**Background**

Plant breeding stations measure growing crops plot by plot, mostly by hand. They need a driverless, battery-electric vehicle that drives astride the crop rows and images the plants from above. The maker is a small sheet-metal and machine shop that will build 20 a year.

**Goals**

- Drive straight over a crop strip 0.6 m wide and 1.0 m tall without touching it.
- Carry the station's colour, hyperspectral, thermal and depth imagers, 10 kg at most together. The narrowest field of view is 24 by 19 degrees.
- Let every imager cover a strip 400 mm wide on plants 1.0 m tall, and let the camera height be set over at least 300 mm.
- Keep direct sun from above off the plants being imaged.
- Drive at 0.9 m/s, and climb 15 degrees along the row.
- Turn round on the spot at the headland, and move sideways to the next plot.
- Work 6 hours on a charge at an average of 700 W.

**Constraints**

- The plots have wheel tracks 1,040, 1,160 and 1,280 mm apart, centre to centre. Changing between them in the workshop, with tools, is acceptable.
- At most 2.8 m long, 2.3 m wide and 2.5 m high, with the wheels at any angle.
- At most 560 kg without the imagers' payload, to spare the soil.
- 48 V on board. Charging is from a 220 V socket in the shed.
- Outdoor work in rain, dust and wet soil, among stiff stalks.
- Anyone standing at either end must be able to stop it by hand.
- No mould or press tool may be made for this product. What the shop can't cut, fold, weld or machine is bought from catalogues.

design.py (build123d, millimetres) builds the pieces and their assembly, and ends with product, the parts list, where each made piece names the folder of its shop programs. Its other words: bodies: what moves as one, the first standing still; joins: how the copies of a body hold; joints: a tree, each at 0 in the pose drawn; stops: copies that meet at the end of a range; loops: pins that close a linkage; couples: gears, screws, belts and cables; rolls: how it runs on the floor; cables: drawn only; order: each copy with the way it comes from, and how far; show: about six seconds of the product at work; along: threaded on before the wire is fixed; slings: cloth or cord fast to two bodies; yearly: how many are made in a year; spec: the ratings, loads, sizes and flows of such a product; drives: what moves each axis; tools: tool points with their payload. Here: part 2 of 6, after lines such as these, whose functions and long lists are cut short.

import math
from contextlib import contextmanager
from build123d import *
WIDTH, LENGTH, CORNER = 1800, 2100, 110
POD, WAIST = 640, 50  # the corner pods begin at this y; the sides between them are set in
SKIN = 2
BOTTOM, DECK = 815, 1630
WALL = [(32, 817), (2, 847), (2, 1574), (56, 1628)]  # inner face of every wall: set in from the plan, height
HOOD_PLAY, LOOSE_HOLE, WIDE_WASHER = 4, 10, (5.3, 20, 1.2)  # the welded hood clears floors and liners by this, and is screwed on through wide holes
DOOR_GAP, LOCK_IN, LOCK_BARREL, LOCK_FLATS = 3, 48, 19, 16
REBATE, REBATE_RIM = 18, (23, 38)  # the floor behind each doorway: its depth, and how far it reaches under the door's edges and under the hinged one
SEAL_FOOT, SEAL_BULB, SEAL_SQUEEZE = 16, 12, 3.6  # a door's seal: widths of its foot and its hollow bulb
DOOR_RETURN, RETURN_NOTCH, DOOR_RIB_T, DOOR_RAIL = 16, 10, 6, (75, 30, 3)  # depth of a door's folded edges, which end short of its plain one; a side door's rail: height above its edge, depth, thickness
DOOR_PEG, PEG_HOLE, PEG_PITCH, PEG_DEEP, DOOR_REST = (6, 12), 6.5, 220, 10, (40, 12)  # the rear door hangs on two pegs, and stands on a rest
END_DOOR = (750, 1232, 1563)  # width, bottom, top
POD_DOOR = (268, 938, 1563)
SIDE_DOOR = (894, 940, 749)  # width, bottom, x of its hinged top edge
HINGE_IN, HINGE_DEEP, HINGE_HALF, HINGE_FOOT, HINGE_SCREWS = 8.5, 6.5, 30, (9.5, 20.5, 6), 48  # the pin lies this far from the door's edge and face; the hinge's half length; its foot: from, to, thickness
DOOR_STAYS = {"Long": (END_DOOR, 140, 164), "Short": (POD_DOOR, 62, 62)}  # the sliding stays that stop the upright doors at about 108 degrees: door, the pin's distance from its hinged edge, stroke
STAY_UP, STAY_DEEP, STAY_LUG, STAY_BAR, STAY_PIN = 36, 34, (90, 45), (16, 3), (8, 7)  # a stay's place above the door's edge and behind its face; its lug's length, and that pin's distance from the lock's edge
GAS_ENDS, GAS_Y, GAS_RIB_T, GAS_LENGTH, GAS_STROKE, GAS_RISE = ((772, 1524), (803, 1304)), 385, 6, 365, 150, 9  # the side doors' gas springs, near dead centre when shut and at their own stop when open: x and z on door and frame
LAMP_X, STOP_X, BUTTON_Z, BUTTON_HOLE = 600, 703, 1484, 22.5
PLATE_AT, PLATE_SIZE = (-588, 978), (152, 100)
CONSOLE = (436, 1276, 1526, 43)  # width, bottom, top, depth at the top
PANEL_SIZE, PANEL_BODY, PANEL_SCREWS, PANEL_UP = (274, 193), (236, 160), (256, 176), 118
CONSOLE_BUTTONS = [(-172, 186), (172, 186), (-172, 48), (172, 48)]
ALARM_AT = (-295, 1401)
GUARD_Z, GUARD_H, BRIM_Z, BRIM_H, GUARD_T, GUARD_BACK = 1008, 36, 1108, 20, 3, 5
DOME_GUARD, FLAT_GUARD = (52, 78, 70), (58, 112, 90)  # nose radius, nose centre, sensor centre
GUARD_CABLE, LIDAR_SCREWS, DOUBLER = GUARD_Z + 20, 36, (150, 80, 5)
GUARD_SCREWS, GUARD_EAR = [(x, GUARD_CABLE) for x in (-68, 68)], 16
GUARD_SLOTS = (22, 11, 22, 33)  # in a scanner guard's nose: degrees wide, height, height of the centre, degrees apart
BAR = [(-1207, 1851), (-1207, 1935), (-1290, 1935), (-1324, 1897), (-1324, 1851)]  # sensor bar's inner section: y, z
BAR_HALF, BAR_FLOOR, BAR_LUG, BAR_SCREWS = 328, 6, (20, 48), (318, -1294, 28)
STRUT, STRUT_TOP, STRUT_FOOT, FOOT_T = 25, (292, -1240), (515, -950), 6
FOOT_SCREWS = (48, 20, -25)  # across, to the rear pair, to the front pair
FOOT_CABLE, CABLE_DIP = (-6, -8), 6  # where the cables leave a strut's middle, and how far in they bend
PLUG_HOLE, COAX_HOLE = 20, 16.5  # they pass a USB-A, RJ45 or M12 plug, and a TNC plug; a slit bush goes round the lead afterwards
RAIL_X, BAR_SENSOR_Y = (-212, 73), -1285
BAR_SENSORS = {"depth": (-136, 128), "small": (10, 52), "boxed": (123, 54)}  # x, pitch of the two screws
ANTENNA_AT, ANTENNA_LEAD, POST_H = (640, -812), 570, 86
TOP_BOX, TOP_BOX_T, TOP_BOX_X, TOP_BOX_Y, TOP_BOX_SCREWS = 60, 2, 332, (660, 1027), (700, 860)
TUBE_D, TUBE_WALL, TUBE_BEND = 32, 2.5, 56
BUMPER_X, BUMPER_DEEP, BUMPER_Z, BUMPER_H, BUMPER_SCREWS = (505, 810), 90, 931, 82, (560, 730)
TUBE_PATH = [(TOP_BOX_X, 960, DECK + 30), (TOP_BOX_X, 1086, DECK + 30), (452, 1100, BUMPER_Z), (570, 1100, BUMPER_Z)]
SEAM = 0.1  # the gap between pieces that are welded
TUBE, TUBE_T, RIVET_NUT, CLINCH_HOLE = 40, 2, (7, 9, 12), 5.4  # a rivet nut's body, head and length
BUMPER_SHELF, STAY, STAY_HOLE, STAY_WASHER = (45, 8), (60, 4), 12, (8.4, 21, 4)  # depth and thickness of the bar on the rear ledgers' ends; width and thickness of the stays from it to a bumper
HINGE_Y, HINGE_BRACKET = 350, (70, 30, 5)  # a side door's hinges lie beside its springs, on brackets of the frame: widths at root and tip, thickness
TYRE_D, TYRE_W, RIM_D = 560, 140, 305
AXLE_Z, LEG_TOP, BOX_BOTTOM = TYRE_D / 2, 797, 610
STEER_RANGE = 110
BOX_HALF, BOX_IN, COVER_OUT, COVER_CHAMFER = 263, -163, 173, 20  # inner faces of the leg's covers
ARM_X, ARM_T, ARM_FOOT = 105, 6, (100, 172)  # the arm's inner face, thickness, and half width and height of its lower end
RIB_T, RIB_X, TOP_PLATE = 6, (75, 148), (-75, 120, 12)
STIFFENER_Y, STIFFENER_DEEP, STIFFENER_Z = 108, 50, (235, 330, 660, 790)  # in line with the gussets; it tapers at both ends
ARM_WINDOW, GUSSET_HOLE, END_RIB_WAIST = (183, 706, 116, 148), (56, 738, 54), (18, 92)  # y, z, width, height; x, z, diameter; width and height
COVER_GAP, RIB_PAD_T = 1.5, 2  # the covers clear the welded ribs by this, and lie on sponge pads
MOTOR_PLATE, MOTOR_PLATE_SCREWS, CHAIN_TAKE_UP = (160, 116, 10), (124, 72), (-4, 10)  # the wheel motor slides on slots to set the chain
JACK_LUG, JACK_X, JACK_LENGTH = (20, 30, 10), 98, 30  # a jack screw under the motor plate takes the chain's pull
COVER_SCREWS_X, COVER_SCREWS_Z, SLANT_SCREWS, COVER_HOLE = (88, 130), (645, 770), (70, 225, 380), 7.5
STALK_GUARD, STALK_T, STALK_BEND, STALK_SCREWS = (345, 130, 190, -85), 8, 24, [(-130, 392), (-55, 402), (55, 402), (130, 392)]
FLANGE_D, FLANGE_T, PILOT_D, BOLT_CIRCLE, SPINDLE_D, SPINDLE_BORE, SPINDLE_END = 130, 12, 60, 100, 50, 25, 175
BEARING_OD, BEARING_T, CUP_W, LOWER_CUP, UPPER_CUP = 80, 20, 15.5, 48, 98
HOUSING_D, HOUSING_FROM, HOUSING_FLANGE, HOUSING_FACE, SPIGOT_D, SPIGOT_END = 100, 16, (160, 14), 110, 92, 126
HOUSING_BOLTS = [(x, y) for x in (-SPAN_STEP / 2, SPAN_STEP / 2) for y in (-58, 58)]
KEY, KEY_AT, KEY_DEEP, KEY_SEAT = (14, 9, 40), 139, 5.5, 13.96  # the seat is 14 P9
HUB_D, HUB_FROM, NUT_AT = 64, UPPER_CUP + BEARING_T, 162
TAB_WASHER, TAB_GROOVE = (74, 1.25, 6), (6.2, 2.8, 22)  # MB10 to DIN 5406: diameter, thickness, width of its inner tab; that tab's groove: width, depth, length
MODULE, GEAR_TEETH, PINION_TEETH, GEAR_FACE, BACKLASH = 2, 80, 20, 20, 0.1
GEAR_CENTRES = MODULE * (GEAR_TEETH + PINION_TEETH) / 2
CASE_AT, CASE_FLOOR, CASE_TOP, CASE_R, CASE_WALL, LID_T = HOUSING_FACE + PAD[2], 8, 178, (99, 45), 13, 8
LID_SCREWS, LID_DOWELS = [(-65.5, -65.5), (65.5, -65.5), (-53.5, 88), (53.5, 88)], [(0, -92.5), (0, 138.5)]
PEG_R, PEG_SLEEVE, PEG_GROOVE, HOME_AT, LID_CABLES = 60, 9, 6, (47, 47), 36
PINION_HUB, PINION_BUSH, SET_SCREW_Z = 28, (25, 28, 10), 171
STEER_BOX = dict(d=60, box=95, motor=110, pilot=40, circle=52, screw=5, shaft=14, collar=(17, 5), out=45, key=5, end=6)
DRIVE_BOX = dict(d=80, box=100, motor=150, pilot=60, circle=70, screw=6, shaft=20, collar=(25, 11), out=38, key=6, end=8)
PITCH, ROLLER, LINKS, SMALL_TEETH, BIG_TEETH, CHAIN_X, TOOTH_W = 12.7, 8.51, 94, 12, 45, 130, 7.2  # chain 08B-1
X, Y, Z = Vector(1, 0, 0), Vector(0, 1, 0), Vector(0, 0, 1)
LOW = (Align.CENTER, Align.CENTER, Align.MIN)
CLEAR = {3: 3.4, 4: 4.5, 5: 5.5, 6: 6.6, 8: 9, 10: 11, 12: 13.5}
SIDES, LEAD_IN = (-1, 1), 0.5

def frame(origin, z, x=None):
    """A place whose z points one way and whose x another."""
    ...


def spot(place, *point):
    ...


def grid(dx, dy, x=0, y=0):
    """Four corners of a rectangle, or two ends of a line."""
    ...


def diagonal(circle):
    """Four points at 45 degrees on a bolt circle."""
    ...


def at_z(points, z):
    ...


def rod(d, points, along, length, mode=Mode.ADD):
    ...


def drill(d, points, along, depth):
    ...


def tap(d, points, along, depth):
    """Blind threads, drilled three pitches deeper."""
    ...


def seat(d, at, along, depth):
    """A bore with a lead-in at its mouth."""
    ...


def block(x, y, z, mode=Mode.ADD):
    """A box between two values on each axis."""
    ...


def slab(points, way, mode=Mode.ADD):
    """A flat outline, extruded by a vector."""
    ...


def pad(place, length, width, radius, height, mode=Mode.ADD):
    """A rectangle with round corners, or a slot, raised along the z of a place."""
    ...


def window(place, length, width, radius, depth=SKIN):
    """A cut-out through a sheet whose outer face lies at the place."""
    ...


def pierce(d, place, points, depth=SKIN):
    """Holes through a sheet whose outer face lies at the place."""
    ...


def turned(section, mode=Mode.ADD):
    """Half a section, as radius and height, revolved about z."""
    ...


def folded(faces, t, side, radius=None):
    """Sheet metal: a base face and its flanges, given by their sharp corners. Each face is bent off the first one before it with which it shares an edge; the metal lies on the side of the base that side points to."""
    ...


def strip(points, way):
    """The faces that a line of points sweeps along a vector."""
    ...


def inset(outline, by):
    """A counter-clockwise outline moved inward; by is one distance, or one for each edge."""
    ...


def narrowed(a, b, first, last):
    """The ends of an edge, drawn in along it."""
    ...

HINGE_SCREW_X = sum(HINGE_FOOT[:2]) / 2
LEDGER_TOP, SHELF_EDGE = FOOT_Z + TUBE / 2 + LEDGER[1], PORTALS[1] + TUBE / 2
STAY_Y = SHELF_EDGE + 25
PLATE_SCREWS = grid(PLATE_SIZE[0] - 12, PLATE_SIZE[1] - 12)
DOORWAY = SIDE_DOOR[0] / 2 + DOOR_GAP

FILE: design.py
# ================================================================ doors: x across, y up, the outer face at z = 0
def lock_hole(place):
    """19 with two flats, which keep the lock from turning."""
    with BuildSketch(Plane(place).offset(1), mode=Mode.PRIVATE) as outline:
        Circle(LOCK_BARREL / 2 + 0.2)
        Rectangle(2 * LOCK_BARREL, LOCK_FLATS + 0.4, mode=Mode.INTERSECT)
    extrude(outline.sketch, amount=SKIN + 2, dir=-Plane(place).z_dir, mode=Mode.SUBTRACT)


def pan(x, y, z, walls, side):
    """A floor between values of x and y, whose edges are folded to the heights in walls: lower, right, upper, left. One of None stays flat."""
    corners = at_z([(x[0], y[0]), (x[1], y[0]), (x[1], y[1]), (x[0], y[1])], z)
    gaps = [0 if wall is None else 0.2 for wall in walls]
    flanges = [strip(narrowed(corners[k], corners[k - 3], gaps[k - 1], gaps[k - 3]), Z * (wall - z))[0] for k, wall in enumerate(walls) if wall is not None]
    folded([corners, *flanges], SKIN, side)


def door_leaf(door, plain=-1):
    """Three edges are folded in. The plain one is the hinged one, and the one across from it shuts on the rebate's floor; or it is the lock's, on the door that lifts out."""
    (width, low, high), deep = door, -DOOR_RETURN
    sides = (None, -REBATE) if plain < 0 else (deep, None)
    pan([s * (width / 2 - SKIN * (s != plain)) for s in SIDES], (low + SKIN, high - SKIN), -SKIN, (deep, sides[1], deep, sides[0]), Z)
    block((plain * width / 2, plain * (width / 2 - RETURN_NOTCH)), (low, high), (deep, -2 * SKIN - 0.5), Mode.SUBTRACT)
    lock_hole(Pos(width / 2 - LOCK_IN, (low + high) / 2))


def make_front_door():
    with BuildPart() as door:
        door_leaf(END_DOOR)
        window(Pos(0, (CONSOLE[1] + CONSOLE[2]) / 2), CONSOLE[0], CONSOLE[2] - CONSOLE[1], 1)
        pierce(CLEAR[4], Pos(*ALARM_AT), grid(60, 0))
        pierce(10.5, Pos(), [ALARM_AT])
    return door.part


def make_pod_door():
    with BuildPart() as door:
        door_leaf(POD_DOOR)
    return door.part


PEGS = [(-END_DOOR[0] / 2, y, -PEG_DEEP) for _, y in grid(0, PEG_PITCH, 0, sum(END_DOOR[1:]) / 2)]


def make_rear_door():
    with BuildPart() as door:
        door_leaf(END_DOOR, plain=1)
        drill(PEG_HOLE, PEGS, X, SKIN)
    return door.part


def make_rear_door_rib():
    """It stiffens the door's plain edge, beside the lock."""
    half = (END_DOOR[2] - END_DOOR[1]) / 2 - REBATE_RIM[0] - 2
    with BuildPart() as rib:
        slab([(-DOOR_RIB_T / 2, y, z) for y, z in ((-half, -SKIN), (half, -SKIN), (half, -8), (half - 20, -DOOR_RETURN), (20 - half, -DOOR_RETURN), (-half, -8))], X * DOOR_RIB_T)
    return rib.part


def make_door_peg():
    with BuildPart() as peg:
        Cylinder(DOOR_PEG[0] / 2, DOOR_PEG[1], align=LOW)
    return peg.part


def make_door_rest():
    with BuildPart() as rest:
        pad(Pos(), *DOOR_REST, 2, SKIN)
    return rest.part


def hinge_places(door):
    return [Pos(-door[0] / 2, y) for _, y in grid(0, 2 * (door[2] - door[1]) / 3, 0, sum(door[1:]) / 2)]


HINGE_FEET = grid(0, HINGE_SCREWS, HINGE_SCREW_X)


def door_ring(door, by, z, t, radius):
    """The door's outline, drawn in to the edge of the rebate's floor and by so much more."""
    (width, low, high), (rim, hinged) = door, REBATE_RIM
    return Pos((hinged - rim) / 2, (low + high) / 2, z), width - rim - hinged - 2 * by, high - low - 2 * (rim + by), radius, t


def rebate(door, hinged=True):
    """A shallow pan behind a doorway, welded all round and at its corners. Its floor carries the seal; what gets into the door's gap runs down outside that, and out over the sill."""
    (width, low, high), x = door, door[0] / 2 + DOOR_GAP
    with BuildPart() as sheet:
        pan((-x, x), (low - DOOR_GAP, high + DOOR_GAP), -REBATE, [-SKIN] * 4, -Z)
        pad(*door_ring(door, 0, -REBATE - SKIN, SKIN, 3), Mode.SUBTRACT)
        if hinged:
            block((x - STAY_LUG[0], x - 5), (low + 5, low + STAY_UP), (-REBATE - SKIN, -REBATE))  # for the stay's lug
            for place in hinge_places(door):
                pierce(CLEAR[5], place * Pos(0, 0, -REBATE), HINGE_FEET)
        else:
            drill(DOOR_PEG[0] + 2 * SEAM, PEGS, -X, DOOR_GAP + SKIN)
    return sheet.part


def make_front_rebate():
    return rebate(END_DOOR)


def make_rear_rebate():
    return rebate(END_DOOR, hinged=False)


def make_pod_rebate():
    return rebate(POD_DOOR)


SEAL_FREE, SEAL_MIDDLE = REBATE - SKIN + SEAL_SQUEEZE, 1 + SEAL_FOOT / 2  # the bulb's height, and how far its middle lies from the floor's edge


def door_seal(door):
    """It sticks on the rebate's floor."""
    with BuildPart() as seal:
        for width, z, t in ((SEAL_BULB, -REBATE - SEAL_SQUEEZE / 2, SEAL_FREE), (SEAL_FOOT, -REBATE, 2)):
            with BuildPart() as band:
                pad(*door_ring(door, -SEAL_MIDDLE - width / 2, z, t, 10 + width / 2))
                pad(*door_ring(door, -SEAL_MIDDLE + width / 2, z, t, 10 - width / 2), Mode.SUBTRACT)
                if width == SEAL_BULB:
                    fillet(band.edges().filter_by(Axis.Z, reverse=True), 5)
    return seal.part


def make_end_door_seal():
    return door_seal(END_DOOR)


def make_pod_door_seal():
    return door_seal(POD_DOOR)


def stay_pins(kind):
    """Where a stay is pinned to the door's rib and to the rebate's lug."""
    (width, low, _), reach, _ = DOOR_STAYS[kind]
    return [Vector(x, low + STAY_UP, -STAY_DEEP) for x in (reach - width / 2, width / 2 - STAY_LUG[1])]


def stay_rib(kind):
    """It runs along the door inside the seal, and carries the stay's pin on a boss."""
    half, (x, y, z) = DOOR_STAYS[kind][0][0] / 2, stay_pins(kind)[0]
    first, last = REBATE_RIM[1] + 2 - half, half - REBATE_RIM[0] - 2
    outline = [(first, -SKIN), (last, -SKIN), (last, -8), (last - 30, -DOOR_RETURN), (x + 50, -DOOR_RETURN), (x + 8, z - 10), (x - 10, z - 10), (x - 18, -DOOR_RETURN), (first, -DOOR_RETURN)]
    with BuildPart() as rib:
        slab([(a, y, b) for a, b in outline], Y * -DOOR_RIB_T)
        drill(6, [(x, y, z)], -Y, DOOR_RIB_T)
    return rib.part


def make_front_door_rib():
    return stay_rib("Long")


def make_pod_door_rib():
    return stay_rib("Short")


def make_stay_lug():
    """Its pin lies at the origin, and its back is welded on the rebate's floor."""
    back, end = STAY_DEEP - REBATE - SKIN, STAY_LUG[1] + DOOR_GAP - SKIN - 1
    start = end + SKIN + 3 - STAY_LUG[0]
    with BuildPart() as lug:
        slab([(x, 0, z) for x, z in ((start, back), (end, back), (end, back - 6), (10, -10), (-10, -10), (start, back - 6))], Y * -DOOR_RIB_T)
        drill(6, [(0, 0, 0)], -Y, DOOR_RIB_T)
    return lug.part


WAIST_FACE = frame((WIDTH / 2 - WAIST, 0, 0), X, Y)
SIDE_HINGES = [Pos(SIDE_DOOR[2], s * HINGE_Y, DECK) for s in SIDES]


def side_section(depth, low, top):
    """The waist's section, as x and z at a depth behind its outer face: from a height low, round the chamfer, to where x is top."""
    x, slip = WIDTH / 2 - WAIST, (depth - SKIN) * math.tan(math.radians(22.5))
    return [(x - depth, low), (x - depth, WALL[2][1] - slip), (x - WALL[3][0] - slip, DECK - depth), (top, DECK - depth)]


def along_waist(section, half, side):
    """Sheet with this section, whose second run is its upright face."""
    faces = strip([(x, -half, z) for x, z in section], Y * 2 * half)
    folded([faces[1], faces[0], *faces[2:]], SKIN, side)


def make_side_door():
    """Its lower edge is folded in, and shuts on the rebate's floor."""
    (width, low, top), x = SIDE_DOOR, WIDTH / 2 - WAIST
    with BuildPart() as door:
        along_waist([(x - REBATE, low + SKIN), *side_section(SKIN, low + SKIN, top)], width / 2, X)
        lock_hole(WAIST_FACE * Pos(0, low + LOCK_IN) * Rot(0, 0, -90))
    return door.part


def make_side_rebate():
    """The floor behind a side doorway, with its sill and the gutter under the hinges; that drains at both ends, down the jambs and out over the sill."""
    (width, low, top), x, rim = SIDE_DOOR, WIDTH / 2 - WAIST, REBATE_RIM[0]
    floor = side_section(REBATE, low - DOOR_GAP, top - DOOR_GAP)
    lip = Vector(floor[2]) + Vector(9, -9)
    opening = [(x - 30, low + rim), (x, low + rim), (x, WALL[2][1]), tuple(lip + Vector(7, 7))[:2], tuple(lip - Vector(7, 7))[:2]]
    with BuildPart() as sheet:
        along_waist([(x - SKIN, low - DOOR_GAP), *floor, (top - DOOR_GAP, DECK - SKIN)], DOORWAY, -X)
        slab([(a, rim - width / 2, z) for a, z in opening], Y * (width - 2 * rim), Mode.SUBTRACT)
        for place in SIDE_HINGES:
            pierce(CLEAR[5], place * Pos(0, 0, -REBATE), [*HINGE_FEET, (HINGE_SCREW_X, 0)])
    return sheet.part


def make_side_jamb():
    ends = SIDE_DOOR[1] - DOOR_GAP - SKIN, SIDE_DOOR[2] - DOOR_GAP - SKIN
    with BuildPart() as jamb:
        slab([(x, -SKIN / 2, z) for x, z in side_section(SKIN, *ends) + side_section(REBATE + SKIN, *ends)[::-1]], Y * SKIN)
        fillet(jamb.edges().filter_by(Axis.Y).group_by(Axis.X)[-1].sort_by(Axis.Z)[-1], SKIN)
    return jamb.part


def make_side_door_seal():
    (width, low, top), (rim, hinged) = SIDE_DOOR, REBATE_RIM

    def band(near, far, by, mode=Mode.ADD):
        ends, half = (low + rim + by, top + hinged + by), width / 2 - rim - by
        slab([(x, -half, z) for x, z in side_section(near, *ends) + side_section(far, *ends)[::-1]], Y * 2 * half, mode)

    with BuildPart() as seal:
        for wide, near, far in ((SEAL_FOOT, REBATE - 2, REBATE), (SEAL_BULB, SKIN - SEAL_SQUEEZE / 2, REBATE + SEAL_SQUEEZE / 2)):
            band(near, far, -SEAL_MIDDLE - wide / 2)
            band(near - 1, far + 1, -SEAL_MIDDLE + wide / 2, Mode.SUBTRACT)
    return seal.part


def make_side_door_rib():
    """It stiffens the door, and carries a gas spring's upper end; round the hinge it is cut back for the gutter."""
    (x, z), low = GAS_ENDS[0], SIDE_DOOR[1] + REBATE_RIM[0] + 4
    foot, knee, eave, top = side_section(SKIN, low, x - 14)
    outline = [foot, (knee[0], knee[1] - 2), (knee[0] - 2, knee[1] + 2), eave, top, (x - 14, z - 10), (foot[0] - 26, z - 70), (foot[0] - 16, low)]
    with BuildPart() as rib:
        slab([(a, -GAS_RIB_T / 2, b) for a, b in outline], Y * GAS_RIB_T)
        drill(6, [(x, -GAS_RIB_T / 2, z)], Y, GAS_RIB_T)
        drill(94, [(SIDE_DOOR[2] + HINGE_IN, -GAS_RIB_T / 2, DECK - HINGE_DEEP)], Y, GAS_RIB_T)
    return rib.part


def make_side_door_rail():
    """Between the ribs, it carries the lock's pull out to the door's corners."""
    (up, deep, t), x, y = DOOR_RAIL, WIDTH / 2 - WAIST - SKIN, GAS_Y - SEAM
    with BuildPart() as rail:
        half = [(x, y), (x - 16, y), (x - deep, y / 2)]
        slab(at_z(half + [(a, -b) for a, b in reversed(half)], SIDE_DOOR[1] + up), Z * t)
    return rail.part


CONSOLE_FACE = frame((0, CONSOLE[1], -SKIN), (0, CONSOLE[3], CONSOLE[2] - CONSOLE[1]), X)


def make_console():
    """It is welded tight all round, to the door and to its two cheeks."""
    x, (low, high, deep) = CONSOLE[0] / 2, CONSOLE[1:]
    with BuildPart() as sheet:
        folded(strip([(-x, low, -SKIN), (-x, high, -SKIN - deep), (-x, high, -SKIN)], X * 2 * x), SKIN, -Z)
        window(CONSOLE_FACE * Pos(0, PANEL_UP), PANEL_BODY[0] + 2, PANEL_BODY[1] + 2, 3)
        pierce(CLEAR[4], CONSOLE_FACE, grid(*PANEL_SCREWS, 0, PANEL_UP))
        pierce(BUTTON_HOLE, CONSOLE_FACE, CONSOLE_BUTTONS)
    return sheet.part


def make_console_cheek():
    """It stands 3 proud of the console's back, for the weld."""
    (low, high, deep), proud = CONSOLE[1:], SKIN + 3
    with BuildPart() as sheet:
        slab([(-SKIN / 2, y, z - SKIN) for y, z in ((low - 3, 0), (high + proud, 0), (high + proud, -deep - proud - 1), (low - 3, -proud))], X * SKIN)
    return sheet.part


def make_rating_plate():
    with BuildPart() as plate:
        pad(Pos(), *PLATE_SIZE, 3, 1)
        drill(CLEAR[3], at_z(PLATE_SCREWS, 0), Z, 1)
    return plate.part


# ================================================================ lidar guards: x along the wall, y outward, z up
def guard_outline(radius, centre):
    with BuildSketch(mode=Mode.PRIVATE) as outline:
        with BuildLine():
            Polyline((radius, centre), (radius, GUARD_BACK), (-radius, GUARD_BACK), (-radius, centre))
            ThreePointArc((radius, centre), (0, centre + radius), (-radius, centre))
        make_face()
    return outline.sketch


def guard_band(guard, height, slots=False):
    (radius, centre, _), (angle, high, z, apart) = guard, GUARD_SLOTS
    with BuildPart() as band:
        extrude(guard_outline(radius, centre), amount=height, dir=Z)
        extrude(guard_outline(radius - GUARD_T, centre), amount=height, dir=Z, mode=Mode.SUBTRACT)
        for s in SIDES if slots else ():
            with Locations(Pos(0, centre, z) * Rot(0, 0, 90 + (s * apart - angle) / 2)):
                Cylinder(radius + 1, high, angle, align=(None, None, Align.CENTER), mode=Mode.SUBTRACT)
    return band.part


def guard_floor(guard, holes=True):
    with BuildPart() as floor:
        extrude(guard_outline(guard[0] - GUARD_T - 0.1, guard[1]), amount=GUARD_T, dir=Z)
        if holes:
            drill(CLEAR[3], at_z(grid(LIDAR_SCREWS, LIDAR_SCREWS, 0, guard[2]), 0), Z, GUARD_T)
            d, y = (PLUG_HOLE, guard[2]) if guard == FLAT_GUARD else (12.5, 18)
            drill(d, [(0, y, 0)], Z, GUARD_T)  # for the scanner's lead, or a drain
    return floor.part


def guard_back(guard, top):
    with BuildPart() as back:
        pad(Pos(0, (GUARD_Z + top) / 2), 2 * guard[0] + 10, top - GUARD_Z + 4, 3, GUARD_BACK)
        pad(Pos(0, GUARD_CABLE), 2 * GUARD_SCREWS[1][0] + GUARD_EAR, GUARD_EAR, GUARD_EAR, GUARD_BACK)
        drill(CLEAR[6], at_z(GUARD_SCREWS, 0), Z, GUARD_BACK)
        drill(PLUG_HOLE, [(0, GUARD_CABLE, 0)], Z, GUARD_BACK)
        if top > BRIM_Z:  # between band and brim, only two uprights stand
            window(Pos(0, (GUARD_Z + GUARD_H + BRIM_Z) / 2, GUARD_BACK), 2 * guard[0] - 8, BRIM_Z - GUARD_Z - GUARD_H - 4, 3, GUARD_BACK)
    return back.part


def make_guard_doubler():
    """Inside the corner wall, it spreads a knock on the guard to the wall's seams."""
    with BuildPart() as plate:
        pad(Pos(0, GUARD_CABLE), *DOUBLER[:2], 6, DOUBLER[2])
        drill(6, at_z(GUARD_SCREWS, 0), Z, DOUBLER[2])
        drill(PLUG_HOLE, [(0, GUARD_CABLE, 0)], Z, DOUBLER[2])
    return plate.part


def make_dome_guard_band():
    return guard_band(DOME_GUARD, GUARD_H)


def make_dome_guard_floor():
    return guard_floor(DOME_GUARD)


def make_dome_guard_back():
    return guard_back(DOME_GUARD, GUARD_Z + GUARD_H)


def make_scanner_guard_band():
    return guard_band(FLAT_GUARD, GUARD_H, slots=True)


def make_scanner_guard_brim():
    return guard_band(FLAT_GUARD, BRIM_H)


def make_scanner_guard_floor():
    return guard_floor(FLAT_GUARD)


def make_scanner_guard_roof():
    return guard_floor(FLAT_GUARD, holes=False)


def make_scanner_guard_back():
    return guard_back(FLAT_GUARD, BRIM_Z + BRIM_H)


# ================================================================ sensor bar
BAR_Z = BAR[0][1]
STRUT_RUN, STRUT_RISE = math.dist(STRUT_TOP, STRUT_FOOT), BAR_Z - DECK - FOOT_T
STRUT_LENGTH, STRUT_MITRE = math.hypot(STRUT_RUN, STRUT_RISE), math.degrees(math.atan2(STRUT_RUN, STRUT_RISE))
CAMERA_RAIL, BOXED_FOOT = (60, 30, 4), 30
COVER_HOLD = grid(2 * BAR_SCREWS[0], BAR_SCREWS[2], 0, BAR_SCREWS[1])
STRUT_MOUTHS = [(s * (STRUT_TOP[0] - FOOT_CABLE[0]), STRUT_TOP[1] - FOOT_CABLE[1]) for s in SIDES]


def make_bar_cover():
    with BuildPart() as cover:
        faces = strip([(-BAR_HALF, y, z) for y, z in BAR], X * 2 * BAR_HALF)
        folded([faces[1], faces[0], *faces[2:]], SKIN, Z)
    return cover.part


def make_bar_cap():
    with BuildPart() as cap:
        slab([(0, y, z) for y, z in inset(BAR, [-1.2, -1.2, -1.2, -1.2, 0])], X * SKIN)
    return cap.part


def make_bar_lug():
    with BuildPart() as lug:
        pad(Pos(), *BAR_LUG, 2, BAR_FLOOR)
        drill(4, at_z(grid(0, BAR_SCREWS[2]), 0), Z, BAR_FLOOR)
    return lug.part


def make_bar_floor():
    x, pitch = BAR_SENSORS["boxed"]
    with BuildPart() as floor:
        block((0.6 - BAR_HALF, BAR_HALF - 0.6), (BAR[-1][0] + 0.6, BAR[0][0] - 0.6), (BAR_Z, BAR_Z + BAR_FLOOR))
        drill(4, at_z(grid(pitch, 0, x, BAR_SENSOR_Y + BOXED_FOOT), BAR_Z), Z, BAR_FLOOR)
        drill(PLUG_HOLE, at_z([(x, BAR_SENSOR_Y) for x, _ in BAR_SENSORS.values()] + STRUT_MOUTHS, BAR_Z), Z, BAR_FLOOR)
        drill(CLEAR[4], at_z(COVER_HOLD, BAR_Z), Z, BAR_FLOOR)
    return floor.part


def make_camera_rail():
    w, h, wall = CAMERA_RAIL
    with BuildPart() as rail:
        with BuildSketch(Plane.YZ.offset(RAIL_X[0])):
            RectangleRounded(w, h, wall + 1)
            RectangleRounded(w - 2 * wall, h - 2 * wall, 1, mode=Mode.SUBTRACT)
        extrude(amount=RAIL_X[1] - RAIL_X[0])
        for x, pitch in (BAR_SENSORS["depth"], BAR_SENSORS["small"]):
            drill(4, at_z(grid(pitch, 0, x), -h / 2), Z, wall + 1)
            drill(PLUG_HOLE, [(x, 0, -h / 2)], Z, h)
    return rail.part


def make_bar_strut():
    lean = math.tan(math.radians(STRUT_MITRE)) * STRUT
    with BuildPart() as strut:
        with BuildSketch(Plane.YZ):
            RectangleRounded(STRUT, STRUT, 3)
            RectangleRounded(STRUT - 4, STRUT - 4, 1, mode=Mode.SUBTRACT)
        extrude(amount=STRUT_LENGTH, both=True)
        half = STRUT_LENGTH / 2
        slab([(-half - lean, -STRUT, -STRUT), (half - lean, -STRUT, -STRUT), (half + lean, STRUT, -STRUT), (lean - half, STRUT, -STRUT)], Z * 2 * STRUT, Mode.INTERSECT)
    return strut.part


def make_strut_foot():
    with BuildPart() as foot:
        pad(Pos(), 120, 76, 6, FOOT_T)
        drill(LOOSE_HOLE, at_z(grid(2 * FOOT_SCREWS[0], 0, 0, FOOT_SCREWS[1]), 0), Z, FOOT_T)
        drill(5, at_z(grid(2 * FOOT_SCREWS[0], 0, 0, FOOT_SCREWS[2]), 0), Z, FOOT_T)
        drill(PLUG_HOLE, [(*FOOT_CABLE, 0)], Z, FOOT_T)
    return foot.part


ANTENNA_THREAD = (15.875, 25.4 / 11, 16)  # 5/8-11 UNC survey thread: diameter, pitch, length


def post_section():
    r, (d, pitch, length) = 11, ANTENNA_THREAD
    return [(18, 0), (18, 4), (r, 8), (r, POST_H), (6.3, POST_H), (6.3, POST_H + 4), (d / 2, POST_H + 4), (d / 2, POST_H + length - 1.5), (d / 2 - 1.5, POST_H + length)]


def make_antenna_post():
    with BuildPart() as post:
        turned([(0, 0), *post_section(), (0, POST_H + ANTENNA_THREAD[2])])
        tap(8, [(0, 0, 0)], Z, 18)
    return post.part


# ================================================================ rear arms and bumpers
def make_top_box():
    with BuildPart() as tube:
        with BuildSketch(Plane.XZ.offset(-TOP_BOX_Y[0])):
            RectangleRounded(TOP_BOX, TOP_BOX, 4)
            RectangleRounded(TOP_BOX - 2 * TOP_BOX_T, TOP_BOX - 2 * TOP_BOX_T, 4 - TOP_BOX_T, mode=Mode.SUBTRACT)
        extrude(amount=TOP_BOX_Y[0] - TOP_BOX_Y[1])
        with Locations(*[frame((0, y, -TOP_BOX / 2), -Z) for y in TOP_BOX_SCREWS]):
            CounterSinkHole(RIVET_NUT[0] / 2, RIVET_NUT[1] / 2, TOP_BOX_T + 1, 90)
    return tube.part


def make_top_box_cap():
    with BuildPart() as cap:
        pad(Pos(), TOP_BOX - 2, TOP_BOX - 2, 3, 3)
    return cap.part


def make_top_box_collar():
    with BuildPart() as cap:
        pad(Pos(), TOP_BOX - 2, TOP_BOX - 2, 3, 3)
        drill(TUBE_D + 2 * SEAM, [(0, 0, 0)], Z, 3)
    return cap.part


def rear_tube(side):
    with BuildPart() as tube:
        with BuildLine() as path:
            FilletPolyline(*[(side * x, y, z) for x, y, z in TUBE_PATH], radius=TUBE_BEND)
        with BuildSketch(Plane((side * TUBE_PATH[0][0], *TUBE_PATH[0][1:]), z_dir=Y)):
            Circle(TUBE_D / 2)
            Circle(TUBE_D / 2 - TUBE_WALL, mode=Mode.SUBTRACT)
        sweep(path=path.wire())
    return tube.part


def make_rear_tube_right():
    return rear_tube(1)


def make_rear_tube_left():
    return rear_tube(-1)


BUMPER = [(BUMPER_X[0] + SKIN, 0), (BUMPER_X[1] - SKIN, 0), (BUMPER_X[1] - SKIN, BUMPER_DEEP - 26), (BUMPER_X[1] - 26, BUMPER_DEEP - SKIN), (BUMPER_X[0] + SKIN, BUMPER_DEEP - SKIN)]


def make_bumper_wrap():
    with BuildPart() as wrap:
        faces = strip(at_z(BUMPER[1:] + BUMPER[:1], -BUMPER_H / 2), Z * BUMPER_H)
        folded([faces[2], faces[3], faces[1], faces[0]], SKIN, Y)
        drill(TUBE_D + 2 * SEAM, [(BUMPER_X[0] - 1, TUBE_PATH[-1][1] - LENGTH / 2, 0)], X, SKIN + 2)
    return wrap.part


def make_bumper_lid():
    with BuildPart() as lid:
        slab(at_z(inset(BUMPER, [0, 0.1, 0.1, 0.1, 0.1]), -SKIN / 2), Z * SKIN)
        fillet(lid.edges().filter_by(Axis.Z), SKIN)
    return lid.part


def make_bumper_back():
    with BuildPart() as back:
        block((BUMPER[0][0] + 0.1, BUMPER[1][0] - 0.1), (0, 6), (SKIN - BUMPER_H / 2, BUMPER_H / 2 - SKIN))
        drill(8, [(x, 0, 0) for x in BUMPER_SCREWS], Y, 6)
    return back.part


def make_bumper_stay():
    """Its heel stands behind the bumper, inside the wall, and its foot is screwed on the frame's shelf."""
    (width, t), heel = STAY, LENGTH / 2 - SKIN
    with BuildPart() as stay:
        folded(strip([(-width / 2, y, z) for y, z in ((STAY_Y - 18, LEDGER_TOP), (heel, LEDGER_TOP), (heel, BUMPER_Z + 18))], X * width), t, Z)
        drill(STAY_HOLE, [(0, STAY_Y, LEDGER_TOP)], Z, t)
        drill(STAY_HOLE, [(0, heel, BUMPER_Z)], -Y, t)
    return stay.part


# ================================================================ spindle unit, along z
SEAL_LAND, CONE_SEAT, SLIDING_SEAT, THREAD_FROM = PILOT_D, 50.025, 49.98, SPINDLE_END - 16  # ground: h8, m6 and g6


def spindle_section(stock=0):
    """Radius and height: the outside from the pilot to the thread, then the bore. The lower cone is pressed on; all beyond it slides. stock: left for grinding."""
    bore, pilot, shoulder = SPINDLE_BORE / 2, PILOT_D / 2 - 0.1, LOWER_CUP - BEARING_T
    land, tight, free, crest = SEAL_LAND / 2 + stock, CONE_SEAT / 2 + stock, SLIDING_SEAT / 2 + stock, SPINDLE_D / 2 - 0.04
    return ([(pilot - 1, -6), (pilot, -5), (pilot, 0), (FLANGE_D / 2 - 1, 0), (FLANGE_D / 2, 1), (FLANGE_D / 2, FLANGE_T - 1), (FLANGE_D / 2 - 1, FLANGE_T),
             (land, FLANGE_T), (land, shoulder - 2), (land - 0.7, shoulder), (tight, shoulder), (tight, LOWER_CUP + 1), (free, LOWER_CUP + 2),
             (free, THREAD_FROM - 1), (crest, THREAD_FROM), (crest, SPINDLE_END - 1.2), (crest - 1.2, SPINDLE_END)],
            [(bore + 1.5, SPINDLE_END), (bore, SPINDLE_END - 1.5), (bore, -4.5), (bore + 1.5, -6)])

def make_spindle():
    with BuildPart() as spindle:
        turned(sum(spindle_section(), []))
        drill(12, at_z(diagonal(BOLT_CIRCLE), 0), Z, FLANGE_T)
        pad(frame((SPINDLE_D / 2 - KEY_DEEP, 0, KEY_AT), X, Z), KEY[2], KEY_SEAT, KEY[0], KEY[1], Mode.SUBTRACT)
        width, deep, length = TAB_GROOVE
        pad(frame((SPINDLE_D / 2 - deep, 0, SPINDLE_END), X, Z), 2 * length, width, width, deep + 1, Mode.SUBTRACT)
    return spindle.part


def housing_section():
    """Radius and height: the outside from the seal's end to the spigot, then the bore, whose seats are R7 to stay tight when warm."""
    seat, r, (flange, thick), spigot = BEARING_OD / 2 - 0.025, HOUSING_D / 2, HOUSING_FLANGE, SPIGOT_D / 2 - 0.04
    return ([(r - 1, HOUSING_FROM), (r, HOUSING_FROM + 1), (r, HOUSING_FACE - thick), (flange / 2 - 1, HOUSING_FACE - thick), (flange / 2, HOUSING_FACE - thick + 1),
             (flange / 2, HOUSING_FACE - 1), (flange / 2 - 1, HOUSING_FACE), (spigot, HOUSING_FACE), (spigot, SPIGOT_END - 1), (spigot - 1, SPIGOT_END)],
            [(seat + 1, SPIGOT_END), (seat, SPIGOT_END - 1), (seat, UPPER_CUP), (seat - 4, UPPER_CUP), (seat - 4, LOWER_CUP), (seat, LOWER_CUP), (seat, HOUSING_FROM + 1), (seat + 1, HOUSING_FROM)])


def make_bearing_housing():
    with BuildPart() as housing:
        turned(sum(housing_section(), []))
        drill(10, at_z(HOUSING_BOLTS, HOUSING_FACE), -Z, HOUSING_FLANGE[1])
    return housing.part


def make_bearing_cup():
    with BuildPart() as cup:
        turned([(34, 0), (BEARING_OD / 2 - 1, 0), (BEARING_OD / 2, 1), (BEARING_OD / 2, CUP_W), (38.3, CUP_W)])
    return cup.part


def make_bearing_cone():
    r = SPINDLE_D / 2
    with BuildPart() as cone:
        turned([(r, 0.5), (29, 0.5), (29, 2), (34.52, 2), (38.26, CUP_W), (38.26, 16.5), (32.5, 17.5), (32.5, BEARING_T), (r + 1, BEARING_T), (r, BEARING_T - 1)])
    return cone.part


def lip_seal(shaft):
    r, rim = shaft / 2, BEARING_OD / 2
    with BuildPart() as seal:
        turned([(r + 1.8, 0), (rim - 0.7, 0), (rim, 0.8), (rim, 7.2), (rim - 0.7, 8), (rim - 2.8, 8), (rim - 2.8, 2.2), (r + 2.4, 2.2), (r + 2.4, 7.6), (r + 1.8, 7.6), (r, 5.8), (r + 1.6, 2.2)])
    return seal.part


def make_shaft_seal():
    return lip_seal(SEAL_LAND)


def make_hub_seal():
    return lip_seal(HUB_D)


def make_spindle_nut():
    with BuildPart() as nut:
        turned([(SPINDLE_D / 2, 0), (30.5, 0), (35, 2.6), (35, 11), (SPINDLE_D / 2, 11)])
        with PolarLocations(35, 4):
            Box(5, 6, 24, mode=Mode.SUBTRACT)
    return nut.part


def make_tab_washer():
    """One outer tab is bent up into a slot of the nut."""
    (d, t, tab), r = TAB_WASHER, SPINDLE_D / 2
    with BuildPart() as washer:
        turned([(r + 0.1, 0), (30.5, 0), (30.5, t), (r + 0.1, t)])
        block((r - 2.5, r + 1), (-tab / 2, tab / 2), (0, t))
        with PolarLocations(d / 2 - 4, 12, 360 / 13, 360 * 12 / 13):
            Box(8, 5, t, align=LOW)
        slab([(x, -2.5, z) for x, z in ((30, 0), (34, 0), (34, 6), (34 - t, 6), (34 - t, t), (30, t))], Y * 5)
    return washer.part


def make_bore_plug():
    r = SPINDLE_BORE / 2
    with BuildPart() as plug:
        turned([(0, 2), (r + 3, 2), (r + 3, 0), (r + 0.5, 0), (r + 0.5, -10), (r - 1, -12), (r - 2.5, -12), (r - 2.5, 0), (0, 0)])
    return plug.part


def make_spindle_key():
    with BuildPart() as key:
        pad(Pos(), KEY[2] - 0.1, KEY[0], KEY[0], KEY[1])
    return key.part


def keyed_bore(d, key, z):
    """A bore with its DIN 6885 keyway toward +x."""
    drill(d, [(0, 0, z[0])], Z, z[1] - z[0])
    block((0, d / 2 + KEYWAY_DEPTH[key]), (-key / 2, key / 2), z, Mode.SUBTRACT)


KEYWAY_DEPTH = {5: 2.3, 6: 2.8, 14: 3.8}


def gear_outline(teeth):
    """Involute teeth of 20 degrees, one of them on +x."""
    pitch = MODULE * teeth / 2
    base, root, tip = pitch * math.cos(math.radians(20)), pitch - 1.25 * MODULE, pitch + MODULE
    involute = lambda r: math.tan(a := math.acos(min(base / r, 1))) - a
    half = lambda r: (math.pi * MODULE / 2 - BACKLASH) / (2 * pitch) + involute(pitch) - involute(r)
    polar = lambda r, a: (r * math.cos(a), r * math.sin(a))
    start, blend = max(base, root + 0.6), 0.55 / root
    heel = [(start, half(start))] + [(root + 0.6, half(start))] * (start > root + 0.7) + [(root, half(start) + blend)]
    edges, pitch_angle = [], 2 * math.pi / teeth
    for a in (k * pitch_angle for k in range(teeth)):
        edges += [Edge.make_three_point_arc(*[polar(r, a + s * half(r)) for r in (start, (start + tip) / 2, tip)]) for s in SIDES]
        edges.append(Edge.make_line(polar(tip, a - half(tip)), polar(tip, a + half(tip))))
        gap = [polar(r, a + b) for r, b in heel] + [polar(r, a + pitch_angle - b) for r, b in reversed(heel)]
        edges += [Edge.make_line(p, q) for p, q in zip(gap, gap[1:])]
    return Face(Wire(edges))


GEAR_HOLES = [(52 * math.cos(math.radians(a)), 52 * math.sin(math.radians(a))) for a in (0, 90, 135, 180, 225, 315)]
PINION_Z = (CASE_AT + 1, NUT_AT - GEAR_FACE - 1.5, NUT_AT + 2, CASE_TOP + LID_T - STEER_BOX["collar"][1])  # end of its journal, ends of the teeth, shoulder
JOURNAL_D = PINION_BUSH[0] - 0.1


def make_steering_gear():
    with BuildPart() as gear:
        extrude(Pos(0, 0, NUT_AT - GEAR_FACE) * gear_outline(GEAR_TEETH), amount=GEAR_FACE, dir=Z)
        rod(HUB_D, [(0, 0, HUB_FROM)], Z, NUT_AT - HUB_FROM)
        keyed_bore(SPINDLE_D, KEY[0], (HUB_FROM, NUT_AT))
        seat(SPINDLE_D, (0, 0, HUB_FROM), Z, 1)
        for d, points in ((24, GEAR_HOLES), (12, [(0, -PEG_R)]), (8, [HOME_AT]), (11, HOUSING_BOLTS)):  # through the last four, a key reaches the bolts that hold the unit
            drill(d, at_z(points, NUT_AT), -Z, GEAR_FACE)
    return gear.part


def make_steering_pinion():
    end, low, high, top = PINION_Z
    with BuildPart() as pinion:
        extrude(Pos(0, 0, low) * gear_outline(PINION_TEETH), amount=high - low, dir=Z)
        rod(PINION_HUB, [(0, 0, low)], Z, top - low)
        turned([(0, end), (JOURNAL_D / 2 - 1, end), (JOURNAL_D / 2, end + 1), (JOURNAL_D / 2, low), (0, low)])
        keyed_bore(STEER_BOX["shaft"], STEER_BOX["key"], (end, top))
        seat(STEER_BOX["shaft"], (0, 0, top), -Z, 1)
        drill(5, [(0, 0, SET_SCREW_Z)], -X, PINION_HUB)
    return pinion.part


def pear(less=0):
    """The outline round gear and pinion."""
    big, small = (r - less for r in CASE_R)
    sine = (big - small) / GEAR_CENTRES
    cosine = math.sqrt(1 - sine ** 2)
    a, b = (big * cosine, big * sine), (small * cosine, GEAR_CENTRES + small * sine)
    with BuildSketch(mode=Mode.PRIVATE) as outline:
        with BuildLine():
            ThreePointArc((-a[0], a[1]), (0, -big), a)
            Line(a, b)
            ThreePointArc(b, (0, GEAR_CENTRES + small), (-b[0], b[1]))
            Line((-b[0], b[1]), (-a[0], a[1]))
        make_face()
    return outline.sketch


def make_gear_case():
    with BuildPart() as case:
        extrude(Pos(0, 0, CASE_AT) * pear(), amount=CASE_TOP - CASE_AT, dir=Z)
        extrude(Pos(0, 0, CASE_AT + CASE_FLOOR) * pear(CASE_WALL), amount=CASE_TOP, dir=Z, mode=Mode.SUBTRACT)
        drill(SPIGOT_D, [(0, 0, CASE_AT)], Z, CASE_FLOOR)
        drill(PINION_BUSH[1], [(0, GEAR_CENTRES, CASE_AT)], Z, CASE_FLOOR)  # the bush takes the tooth force off the gearbox's shaft
        drill(CLEAR[10], at_z(HOUSING_BOLTS, CASE_AT), Z, CASE_FLOOR)
        tap(5, at_z(LID_SCREWS, CASE_TOP), -Z, 14)
        drill(5, at_z(LID_DOWELS, CASE_TOP), -Z, 10)
    return case.part


def stop_groove():
    """For the stop screw's head: its ends lie 2 degrees past the range."""
    with BuildSketch(Plane.XY.offset(CASE_TOP), mode=Mode.PRIVATE) as outline:
        SlotArc(CenterArc((0, 0), PEG_R, -91.5 - STEER_RANGE, 2 * STEER_RANGE + 3), CAP[12][0] + 1)
    return outline.sketch


def make_gear_lid():
    top = Pos(0, 0, CASE_TOP + LID_T)
    with BuildPart() as lid:
        extrude(Pos(0, 0, CASE_TOP) * pear(), amount=LID_T, dir=Z)
        extrude(stop_groove(), amount=PEG_GROOVE, dir=Z, mode=Mode.SUBTRACT)
        pierce(LID_CABLES, top, [(0, 0)], LID_T)
        seat(STEER_BOX["pilot"], spot(top, 0, GEAR_CENTRES, 0), -Z, LID_T)
        pierce(CLEAR[5], top, LID_SCREWS + [(x, y + GEAR_CENTRES) for x, y in diagonal(STEER_BOX["circle"])], LID_T)
        pierce(5.05, top, LID_DOWELS, LID_T)
        pierce(12, top, [HOME_AT], LID_T)
    return lid.part


def servo_case(size, start, length):
    """A servo motor along -z, with its power and encoder plugs on the +x side."""
    half = [(size / 2 - 7, -size / 2), (size / 2, 7 - size / 2), (size / 2, size / 2 - 7), (size / 2 - 7, size / 2)]
    slab(at_z(half + [(-x, -y) for x, y in half], start), Z * (22 - length))
    rod(size - 6, [(0, 0, start - length)], Z, 22)
    for x, y, z in servo_plugs(size, start, length):
        block((size / 2 - 8, x + 9), (y - 9, y + 9), (z - 18, z))


def servo_plugs(size, start, length):
    """Where the power and the encoder cable end; both come in along -z."""
    return [(size / 2 + 11, -12, start - length + 60), (size / 2 + 11, 12, start - length + 20)]


def gearmotor_case(g):
    with BuildPart() as case:
        rod(g["pilot"] - 0.03, [(0, 0, 0)], Z, 3)
        rod(g["d"], [(0, 0, 0)], -Z, g["box"] - 22)
        pad(Pos(0, 0, -g["box"]), g["d"], g["d"], 6, 22)
        servo_case(g["d"], -g["box"], g["motor"])
        drill(g["collar"][0] + 0.1, [(0, 0, 3)], -Z, 33)
        drill(g["screw"], at_z(diagonal(g["circle"]), 0), -Z, 14)
    return case.part


def gearmotor_shaft(g):
    r, key = g["shaft"] / 2, g["key"]
    with BuildPart() as shaft:
        rod(g["collar"][0], [(0, 0, -29.9)], Z, g["collar"][1] + 29.9)
        rod(g["shaft"] - 0.02, [(0, 0, 0)], Z, g["out"])
        block((r - 2, r + KEYWAY_DEPTH[key] - 0.3), (0.01 - key / 2, key / 2 - 0.01), (g["collar"][1] + 3, g["out"] - 2))  # its key
        drill(g["end"], [(0, 0, g["out"])], -Z, 20)
    return shaft.part


def make_steering_gearmotor():
    return gearmotor_case(STEER_BOX)


def make_steering_gearmotor_shaft():
    return gearmotor_shaft(STEER_BOX)


def make_drive_gearmotor():
    return gearmotor_case(DRIVE_BOX)


def make_drive_gearmotor_shaft():
    return gearmotor_shaft(DRIVE_BOX)


# ================================================================ chain drive
def pitch_radius(teeth):
    return PITCH / 2 / math.sin(math.pi / teeth)


def chain_centres():
    """The distance between the sprockets that the chain's links give."""
    c = 400
    for _ in range(20):
        a = math.asin((pitch_radius(BIG_TEETH) - pitch_radius(SMALL_TEETH)) / c)
        c = (LINKS - BIG_TEETH * (0.5 + a / math.pi) - SMALL_TEETH * (0.5 - a / math.pi)) * PITCH / 2 / math.cos(a)
    return c


CHAIN_CENTRES = chain_centres()
MOTOR_Z = AXLE_Z + CHAIN_CENTRES


def chain_pins():
    """The pins, clockwise from the large sprocket at the origin to the small one on +x."""
    big, small = pitch_radius(BIG_TEETH), pitch_radius(SMALL_TEETH)
    a = math.asin((big - small) / CHAIN_CENTRES)
    run, wrap, pins = CHAIN_CENTRES * math.cos(a) / PITCH, SMALL_TEETH * (0.5 - a / math.pi), []
    for s in range(LINKS):
        if s < run:
            pins.append(Vector(big * math.sin(a), big * math.cos(a)) + Vector(math.cos(a), -math.sin(a)) * s * PITCH)
        elif s < run + wrap:
            pins.append(X * CHAIN_CENTRES + (Y * small).rotate(Axis.Z, -math.degrees(a) - (s - run) * 360 / SMALL_TEETH))
        elif s < 2 * run + wrap:
            pins.append(Vector(CHAIN_CENTRES + small * math.sin(a), -small * math.cos(a)) - Vector(math.cos(a), math.sin(a)) * (s - run - wrap) * PITCH)
        else:
            pins.append((Y * -big).rotate(Axis.Z, math.degrees(a) - (s - 2 * run - wrap) * 360 / BIG_TEETH))
    return pins


def make_chain():
    pins = chain_pins()
    across = [(b - a).normalized().cross(Z) for a, b in zip(pins[-1:] + pins, pins[1:] + pins[:1])]
    inner, outer = (Wire.make_polygon([p + n * s * 5.6 for p, n in zip(pins, across)]) for s in (1, -1))
    with BuildPart() as chain:
        for s in SIDES:  # link plates, as two bands
            extrude(Pos(0, 0, s * 3.9) * Face(outer, [inner]), amount=3.4, dir=Z * s)
        rod(ROLLER, [p - Z * 3.9 for p in pins], Z, 7.8)
    return chain.part


def sprocket(teeth, turn, hub, span, bore, key):
    """Teeth about z = 0, a roller's seat at the angle turn."""
    p, seat = pitch_radius(teeth), 0.51 * ROLLER
    with BuildPart() as wheel:
        with BuildSketch():
            Circle(p + 2.6)
            with PolarLocations(p, teeth, turn):
                Circle(seat, mode=Mode.SUBTRACT)
                Polygon((-1.2, -4.1), (4, -6.2), (4, 6.2), (-1.2, 4.1), align=None, mode=Mode.SUBTRACT)
        extrude(amount=TOOTH_W / 2, both=True)
        rod(hub, [(0, 0, span[0])], Z, span[1] - span[0])
        keyed_bore(bore, key, span)
    return wheel.part


HUB_X, MOTOR_X = ARM_X - HOUSING_FACE, ARM_X - MOTOR_PLATE[2]  # the faces of the axle's flange and of the gearbox


def make_wheel_sprocket():
    pin = chain_pins()[-5]
    return sprocket(BIG_TEETH, math.degrees(math.atan2(pin.Y, pin.X)), HUB_D, (HUB_X + HUB_FROM - CHAIN_X, HUB_X + NUT_AT - CHAIN_X), SPINDLE_D, KEY[0])


def make_motor_sprocket():
    pin = max(chain_pins(), key=lambda p: p.X) - X * CHAIN_CENTRES
    return sprocket(SMALL_TEETH, math.degrees(math.atan2(pin.Y, pin.X)), 33, (MOTOR_X + DRIVE_BOX["collar"][1] - CHAIN_X, TOOTH_W / 2), DRIVE_BOX["shaft"], DRIVE_BOX["key"])


# ================================================================ wheel, about z, its disc against z = 0
def make_rim():
    r, w, m = RIM_D / 2, 55, -HUB_X
    with BuildPart() as rim:
        turned([(r + 15, m - w - 3), (r + 15, m - w), (r, m - w), (r, m + w), (r + 15, m + w), (r + 15, m + w + 3), (r - 3, m + w + 3), (r - 3, m + 25), (r - 16, m + 15), (r - 16, -22), (r - 40, -26), (78, 0), (PILOT_D / 2, 0),
                (PILOT_D / 2, -4), (76, -4), (r - 41, -30), (r - 16, -26), (r - 3, -34), (r - 3, m - w - 3)])
        drill(CLEAR[12], at_z(diagonal(BOLT_CIRCLE), 0), -Z, 4)
        drill(22, at_z(grid(190, 0) + grid(0, 190), 0), -Z, 40)
    return rim.part


def make_tyre():
    r, top, half, m = RIM_D / 2, TYRE_D / 2, TYRE_W / 2, -HUB_X
    side = [(r, 55), (r + 16, 55), (r + 40, half - 3), (r + 65, half), (top - 32, half - 5), (top - 18, half - 22), (top - 14, 15)]
    with BuildPart() as tyre:
        turned([(a, m - b) for a, b in side] + [(a, m + b) for a, b in reversed(side)])
        for s in SIDES:  # chevron lugs
            lug = Solid.extrude(Face(Wire.make_polygon([(top - 34, y, m + s * z) for y, z in ((-9, -6), (9, -6), (49, half - 6), (29, half - 6))])), X * 40)
            lug &= Solid.make_cylinder(top, 2 * TYRE_W, Plane.XY.offset(-TYRE_W))
            add([lug.rotate(Axis.Z, 20 * k + 5 + 5 * s) for k in range(18)])
    return tyre.part


# ================================================================ leg: the steering axis is z, x points outboard
RIB_OUT = RIB_T + COVER_GAP  # from the arm's edge to the covers
ARM_HALF, KNEE = BOX_HALF - RIB_OUT, BOX_BOTTOM + SKIN
ARM = [(-ARM_FOOT[0], ARM_FOOT[1]), ARM_FOOT, (ARM_HALF, KNEE), (ARM_HALF, LEG_TOP), (-ARM_HALF, LEG_TOP), (-ARM_HALF, KNEE)]
SLANT = Vector(0, ARM_FOOT[0] - ARM_HALF, ARM_FOOT[1] - KNEE)
SLANT_FACE = frame((0, ARM_HALF, KNEE), X.cross(SLANT), X)  # on the arm's slanted edge: y runs down it


def make_leg_arm():
    face, travel, middle = frame((ARM_X + ARM_T, 0, 0), X, Y), CHAIN_TAKE_UP[1] - CHAIN_TAKE_UP[0], MOTOR_Z + sum(CHAIN_TAKE_UP) / 2
    with BuildPart() as arm:
        slab([(ARM_X, y, z) for y, z in ARM], X * ARM_T)
        pierce(SPIGOT_D + 0.4, face, [(0, AXLE_Z)], ARM_T)
        pierce(CLEAR[10], face, [(y, AXLE_Z + x) for x, y in HOUSING_BOLTS], ARM_T)
        pierce(8, face, STALK_SCREWS, ARM_T)
        window(face * Pos(0, middle), 72, 72 + travel, 10, ARM_T)  # the motor comes out with its sprocket on
        for point in grid(*MOTOR_PLATE_SCREWS, 0, middle):
            window(face * Pos(*point), CLEAR[8], CLEAR[8] + travel, CLEAR[8], ARM_T)
        for s in SIDES:
            window(face * Pos(s * ARM_WINDOW[0], ARM_WINDOW[1]), *ARM_WINDOW[2:], 20, ARM_T)
    return arm.part


def make_leg_stiffener():
    x = ARM_X + ARM_T
    with BuildPart() as rib:
        edge = zip((12, STIFFENER_DEEP, STIFFENER_DEEP, 12), STIFFENER_Z)
        slab([(x + a, -RIB_T / 2, z) for a, z in ((0, STIFFENER_Z[0]), *edge, (0, STIFFENER_Z[-1]))], Y * RIB_T)
    return rib.part


MOTOR_RECESS = (DRIVE_BOX["pilot"], 3.5)


def make_motor_plate():
    """The gearbox lies under z = 0, and x points up."""
    (width, height, t), r, deep = MOTOR_PLATE, MOTOR_RECESS[0] / 2, MOTOR_RECESS[1]
    with BuildPart() as plate:
        pad(Pos(), height, width, 8, t)
        turned([(0, 0), (r + LEAD_IN, 0), (r, LEAD_IN), (r, deep), (24, deep), (24, t), (0, t)], Mode.SUBTRACT)
        drill(CLEAR[6], at_z(diagonal(DRIVE_BOX["circle"]), 0), Z, t)
        drill(8, at_z(grid(*MOTOR_PLATE_SCREWS[::-1]), 0), Z, t)
    return plate.part


JACK_Z = KNEE + 2


def make_jack_lug():
    deep, width, t = JACK_LUG
    with BuildPart() as lug:
        block((ARM_X - deep, ARM_X), (-width / 2, width / 2), (JACK_Z, JACK_Z + t))
        drill(8, [(JACK_X, 0, JACK_Z)], Z, t)
    return lug.part


def make_leg_top_plate():
    x, y, t = TOP_PLATE
    with BuildPart() as plate:
        block((x, ARM_X), (-y, y), (LEG_TOP - t, LEG_TOP))
        fillet(plate.edges().filter_by(Axis.Z).group_by(Axis.X)[0], 10)
        drill(PILOT_D + 0.2, [(0, 0, LEG_TOP)], -Z, t)
        drill(CLEAR[12], at_z(diagonal(BOLT_CIRCLE), LEG_TOP), -Z, t)
    return plate.part


def make_leg_gusset():
    top, x = LEG_TOP - TOP_PLATE[2], TOP_PLATE[0] + 10
    with BuildPart() as gusset:
        slab([(a, -RIB_T / 2, z) for a, z in ((x, top), (ARM_X - 10, top), (ARM_X, top - 10), (ARM_X, KNEE + 10), (ARM_X - 18, KNEE + 10), (x, top - 18))], Y * RIB_T)
        drill(GUSSET_HOLE[2], [(GUSSET_HOLE[0], -RIB_T / 2, GUSSET_HOLE[1])], Y, RIB_T)
    return gusset.part


def end_rib(t, hole):
    """Between the two rows of screws, only a waist backs the covers' seam."""
    (waist, height), middle = END_RIB_WAIST, sum(COVER_SCREWS_Z) / 2
    with BuildPart() as rib:
        block(RIB_X, (0, t), (KNEE + 3, LEG_TOP - 3))
        for s in SIDES:
            window(frame((ARM_X + ARM_T / 2 + s * (waist / 2 + 40), 0, middle), -Y, X), 80, height, 10, t)
        drill(hole, [(x, 0, z) for x in COVER_SCREWS_X for z in COVER_SCREWS_Z], Y, t)
    return rib.part


def make_leg_end_rib():
    return end_rib(RIB_T, 6)


def make_end_rib_pad():
    return end_rib(RIB_PAD_T, COVER_HOLE)


def slant_rib(t, hole):
    with BuildPart() as rib:
        block((ARM_X, RIB_X[1]), (4, SLANT.length - 14), (-t / 2, t / 2))
        drill(hole, [(COVER_SCREWS_X[1], y, -t / 2) for y in SLANT_SCREWS], Z, t)
    return rib.part


def make_leg_slant_rib():
    return slant_rib(RIB_T, 6)


def make_slant_rib_pad():
    return slant_rib(RIB_PAD_T, COVER_HOLE)


def make_stalk_guard():
    y, low, high, reach = STALK_GUARD
    half = [(85, 372), (y - STALK_BEND - 24, low), (y, low), (y, high), (y - STALK_BEND - 2, high), (130, 428)]
    yoke = half + [(-a, z) for a, z in reversed(half)]
    with BuildPart() as guard:
        folded([[(ARM_X - STALK_T, a, z) for a, z in yoke], *[strip([(ARM_X - STALK_T, s * y, low), (reach, s * y, low)], Z * (high - low))[0] for s in SIDES]], STALK_T, X, STALK_BEND)
        drill(CLEAR[8], [(ARM_X, a, z) for a, z in STALK_SCREWS], -X, STALK_T)
    return guard.part


SEAM_X = ARM_X + ARM_T


def make_leg_box():
    with BuildPart() as band:
        faces = strip(at_z([(SEAM_X - 0.5, -BOX_HALF), (BOX_IN, -BOX_HALF), (BOX_IN, BOX_HALF), (SEAM_X - 0.5, BOX_HALF)], BOX_BOTTOM), Z * (LEG_TOP + SKIN - BOX_BOTTOM))
        folded([faces[1], faces[0], faces[2]], SKIN, -X)
        drill(COVER_HOLE, [(COVER_SCREWS_X[0], -BOX_HALF - 5, z) for z in COVER_SCREWS_Z], Y, 2 * BOX_HALF + 10)
    return band.part


def make_leg_box_top():
    with BuildPart() as lid:
        pad(Pos((BOX_IN + SEAM_X) / 2 - 0.2), SEAM_X - BOX_IN - 0.6, 2 * BOX_HALF - 0.2, SKIN, SKIN)
        window(Pos(100, 0, SKIN), FLANGE_D + 204, FLANGE_D + 4, FLANGE_D)
    return lid.part


def make_leg_box_floor():
    with BuildPart() as lid:
        pad(Pos((BOX_IN + ARM_X) / 2 - 0.2), ARM_X - BOX_IN - 0.6, 2 * BOX_HALF - 0.2, SKIN, SKIN)
        drill(8.5, at_z(grid(0, 400, BOX_IN + 30), 0), Z, SKIN)  # drains
        window(Pos(ARM_X, 0, SKIN), 2 * (ARM_X - JACK_X) + 15, 15, 15)  # for the jack screw
    return lid.part


def chain_cover(side):
    """Half of the outer cover, welded to the other down the middle: a face, and chamfered walls that lie on the ribs' pads."""
    rim = inset([(SEAM / 2, ARM_FOOT[1]), *ARM[1:4], (SEAM / 2, LEG_TOP)], [0, -RIB_OUT, -RIB_OUT, 0, 0])
    face = inset(rim, [0, COVER_CHAMFER, COVER_CHAMFER, 0, 0])
    point = lambda x, p: Vector(x, side * p[0], p[1])
    faces = [[point(COVER_OUT, p) for p in face]]
    for i, gaps in ((1, (3, 0.6)), (2, (0.6, 3))):
        rows = [narrowed(point(x, ring[i]), point(x, ring[i + 1]), *gaps) for x, ring in ((COVER_OUT, face), (COVER_OUT - COVER_CHAMFER, rim), (SEAM_X + 0.5, rim))]
        faces += [[a, b, d, c] for (a, b), (c, d) in zip(rows, rows[1:])]
    for near, far in ((0, 1), (4, 3)):
        a, b = narrowed(point(COVER_OUT, face[near]), point(COVER_OUT, face[far]), 0, 2.5)
        c = narrowed(point(COVER_OUT - COVER_CHAMFER, rim[near]), point(COVER_OUT - COVER_CHAMFER, rim[far]), 0, 2.5)[1]
        faces.append([a, b, c, Vector(SEAM_X + 0.5, c.Y, c.Z), Vector(SEAM_X + 0.5, a.Y, a.Z)])
    with BuildPart() as cover:
        folded(faces, SKIN, X)
        drill(COVER_HOLE, [(COVER_SCREWS_X[1], side * (BOX_HALF - 1), z) for z in COVER_SCREWS_Z], Y * side, SKIN + 2)
        points, out = slant_screws(side)
        drill(COVER_HOLE, [p + out for p in points], -out, SKIN + 2)
    return cover.part


def slant_screws(side):
    """The screws' seats on a cover's slanted wall, and the way out."""
    flip = lambda v: Vector(v.X, side * v.Y, v.Z)
    return [flip(spot(SLANT_FACE, COVER_SCREWS_X[1], y, RIB_OUT + SKIN)) for y in SLANT_SCREWS], flip(Plane(SLANT_FACE).z_dir)


def make_chain_cover_a():
    return chain_cover(-1)


def make_chain_cover_b():
    return chain_cover(1)
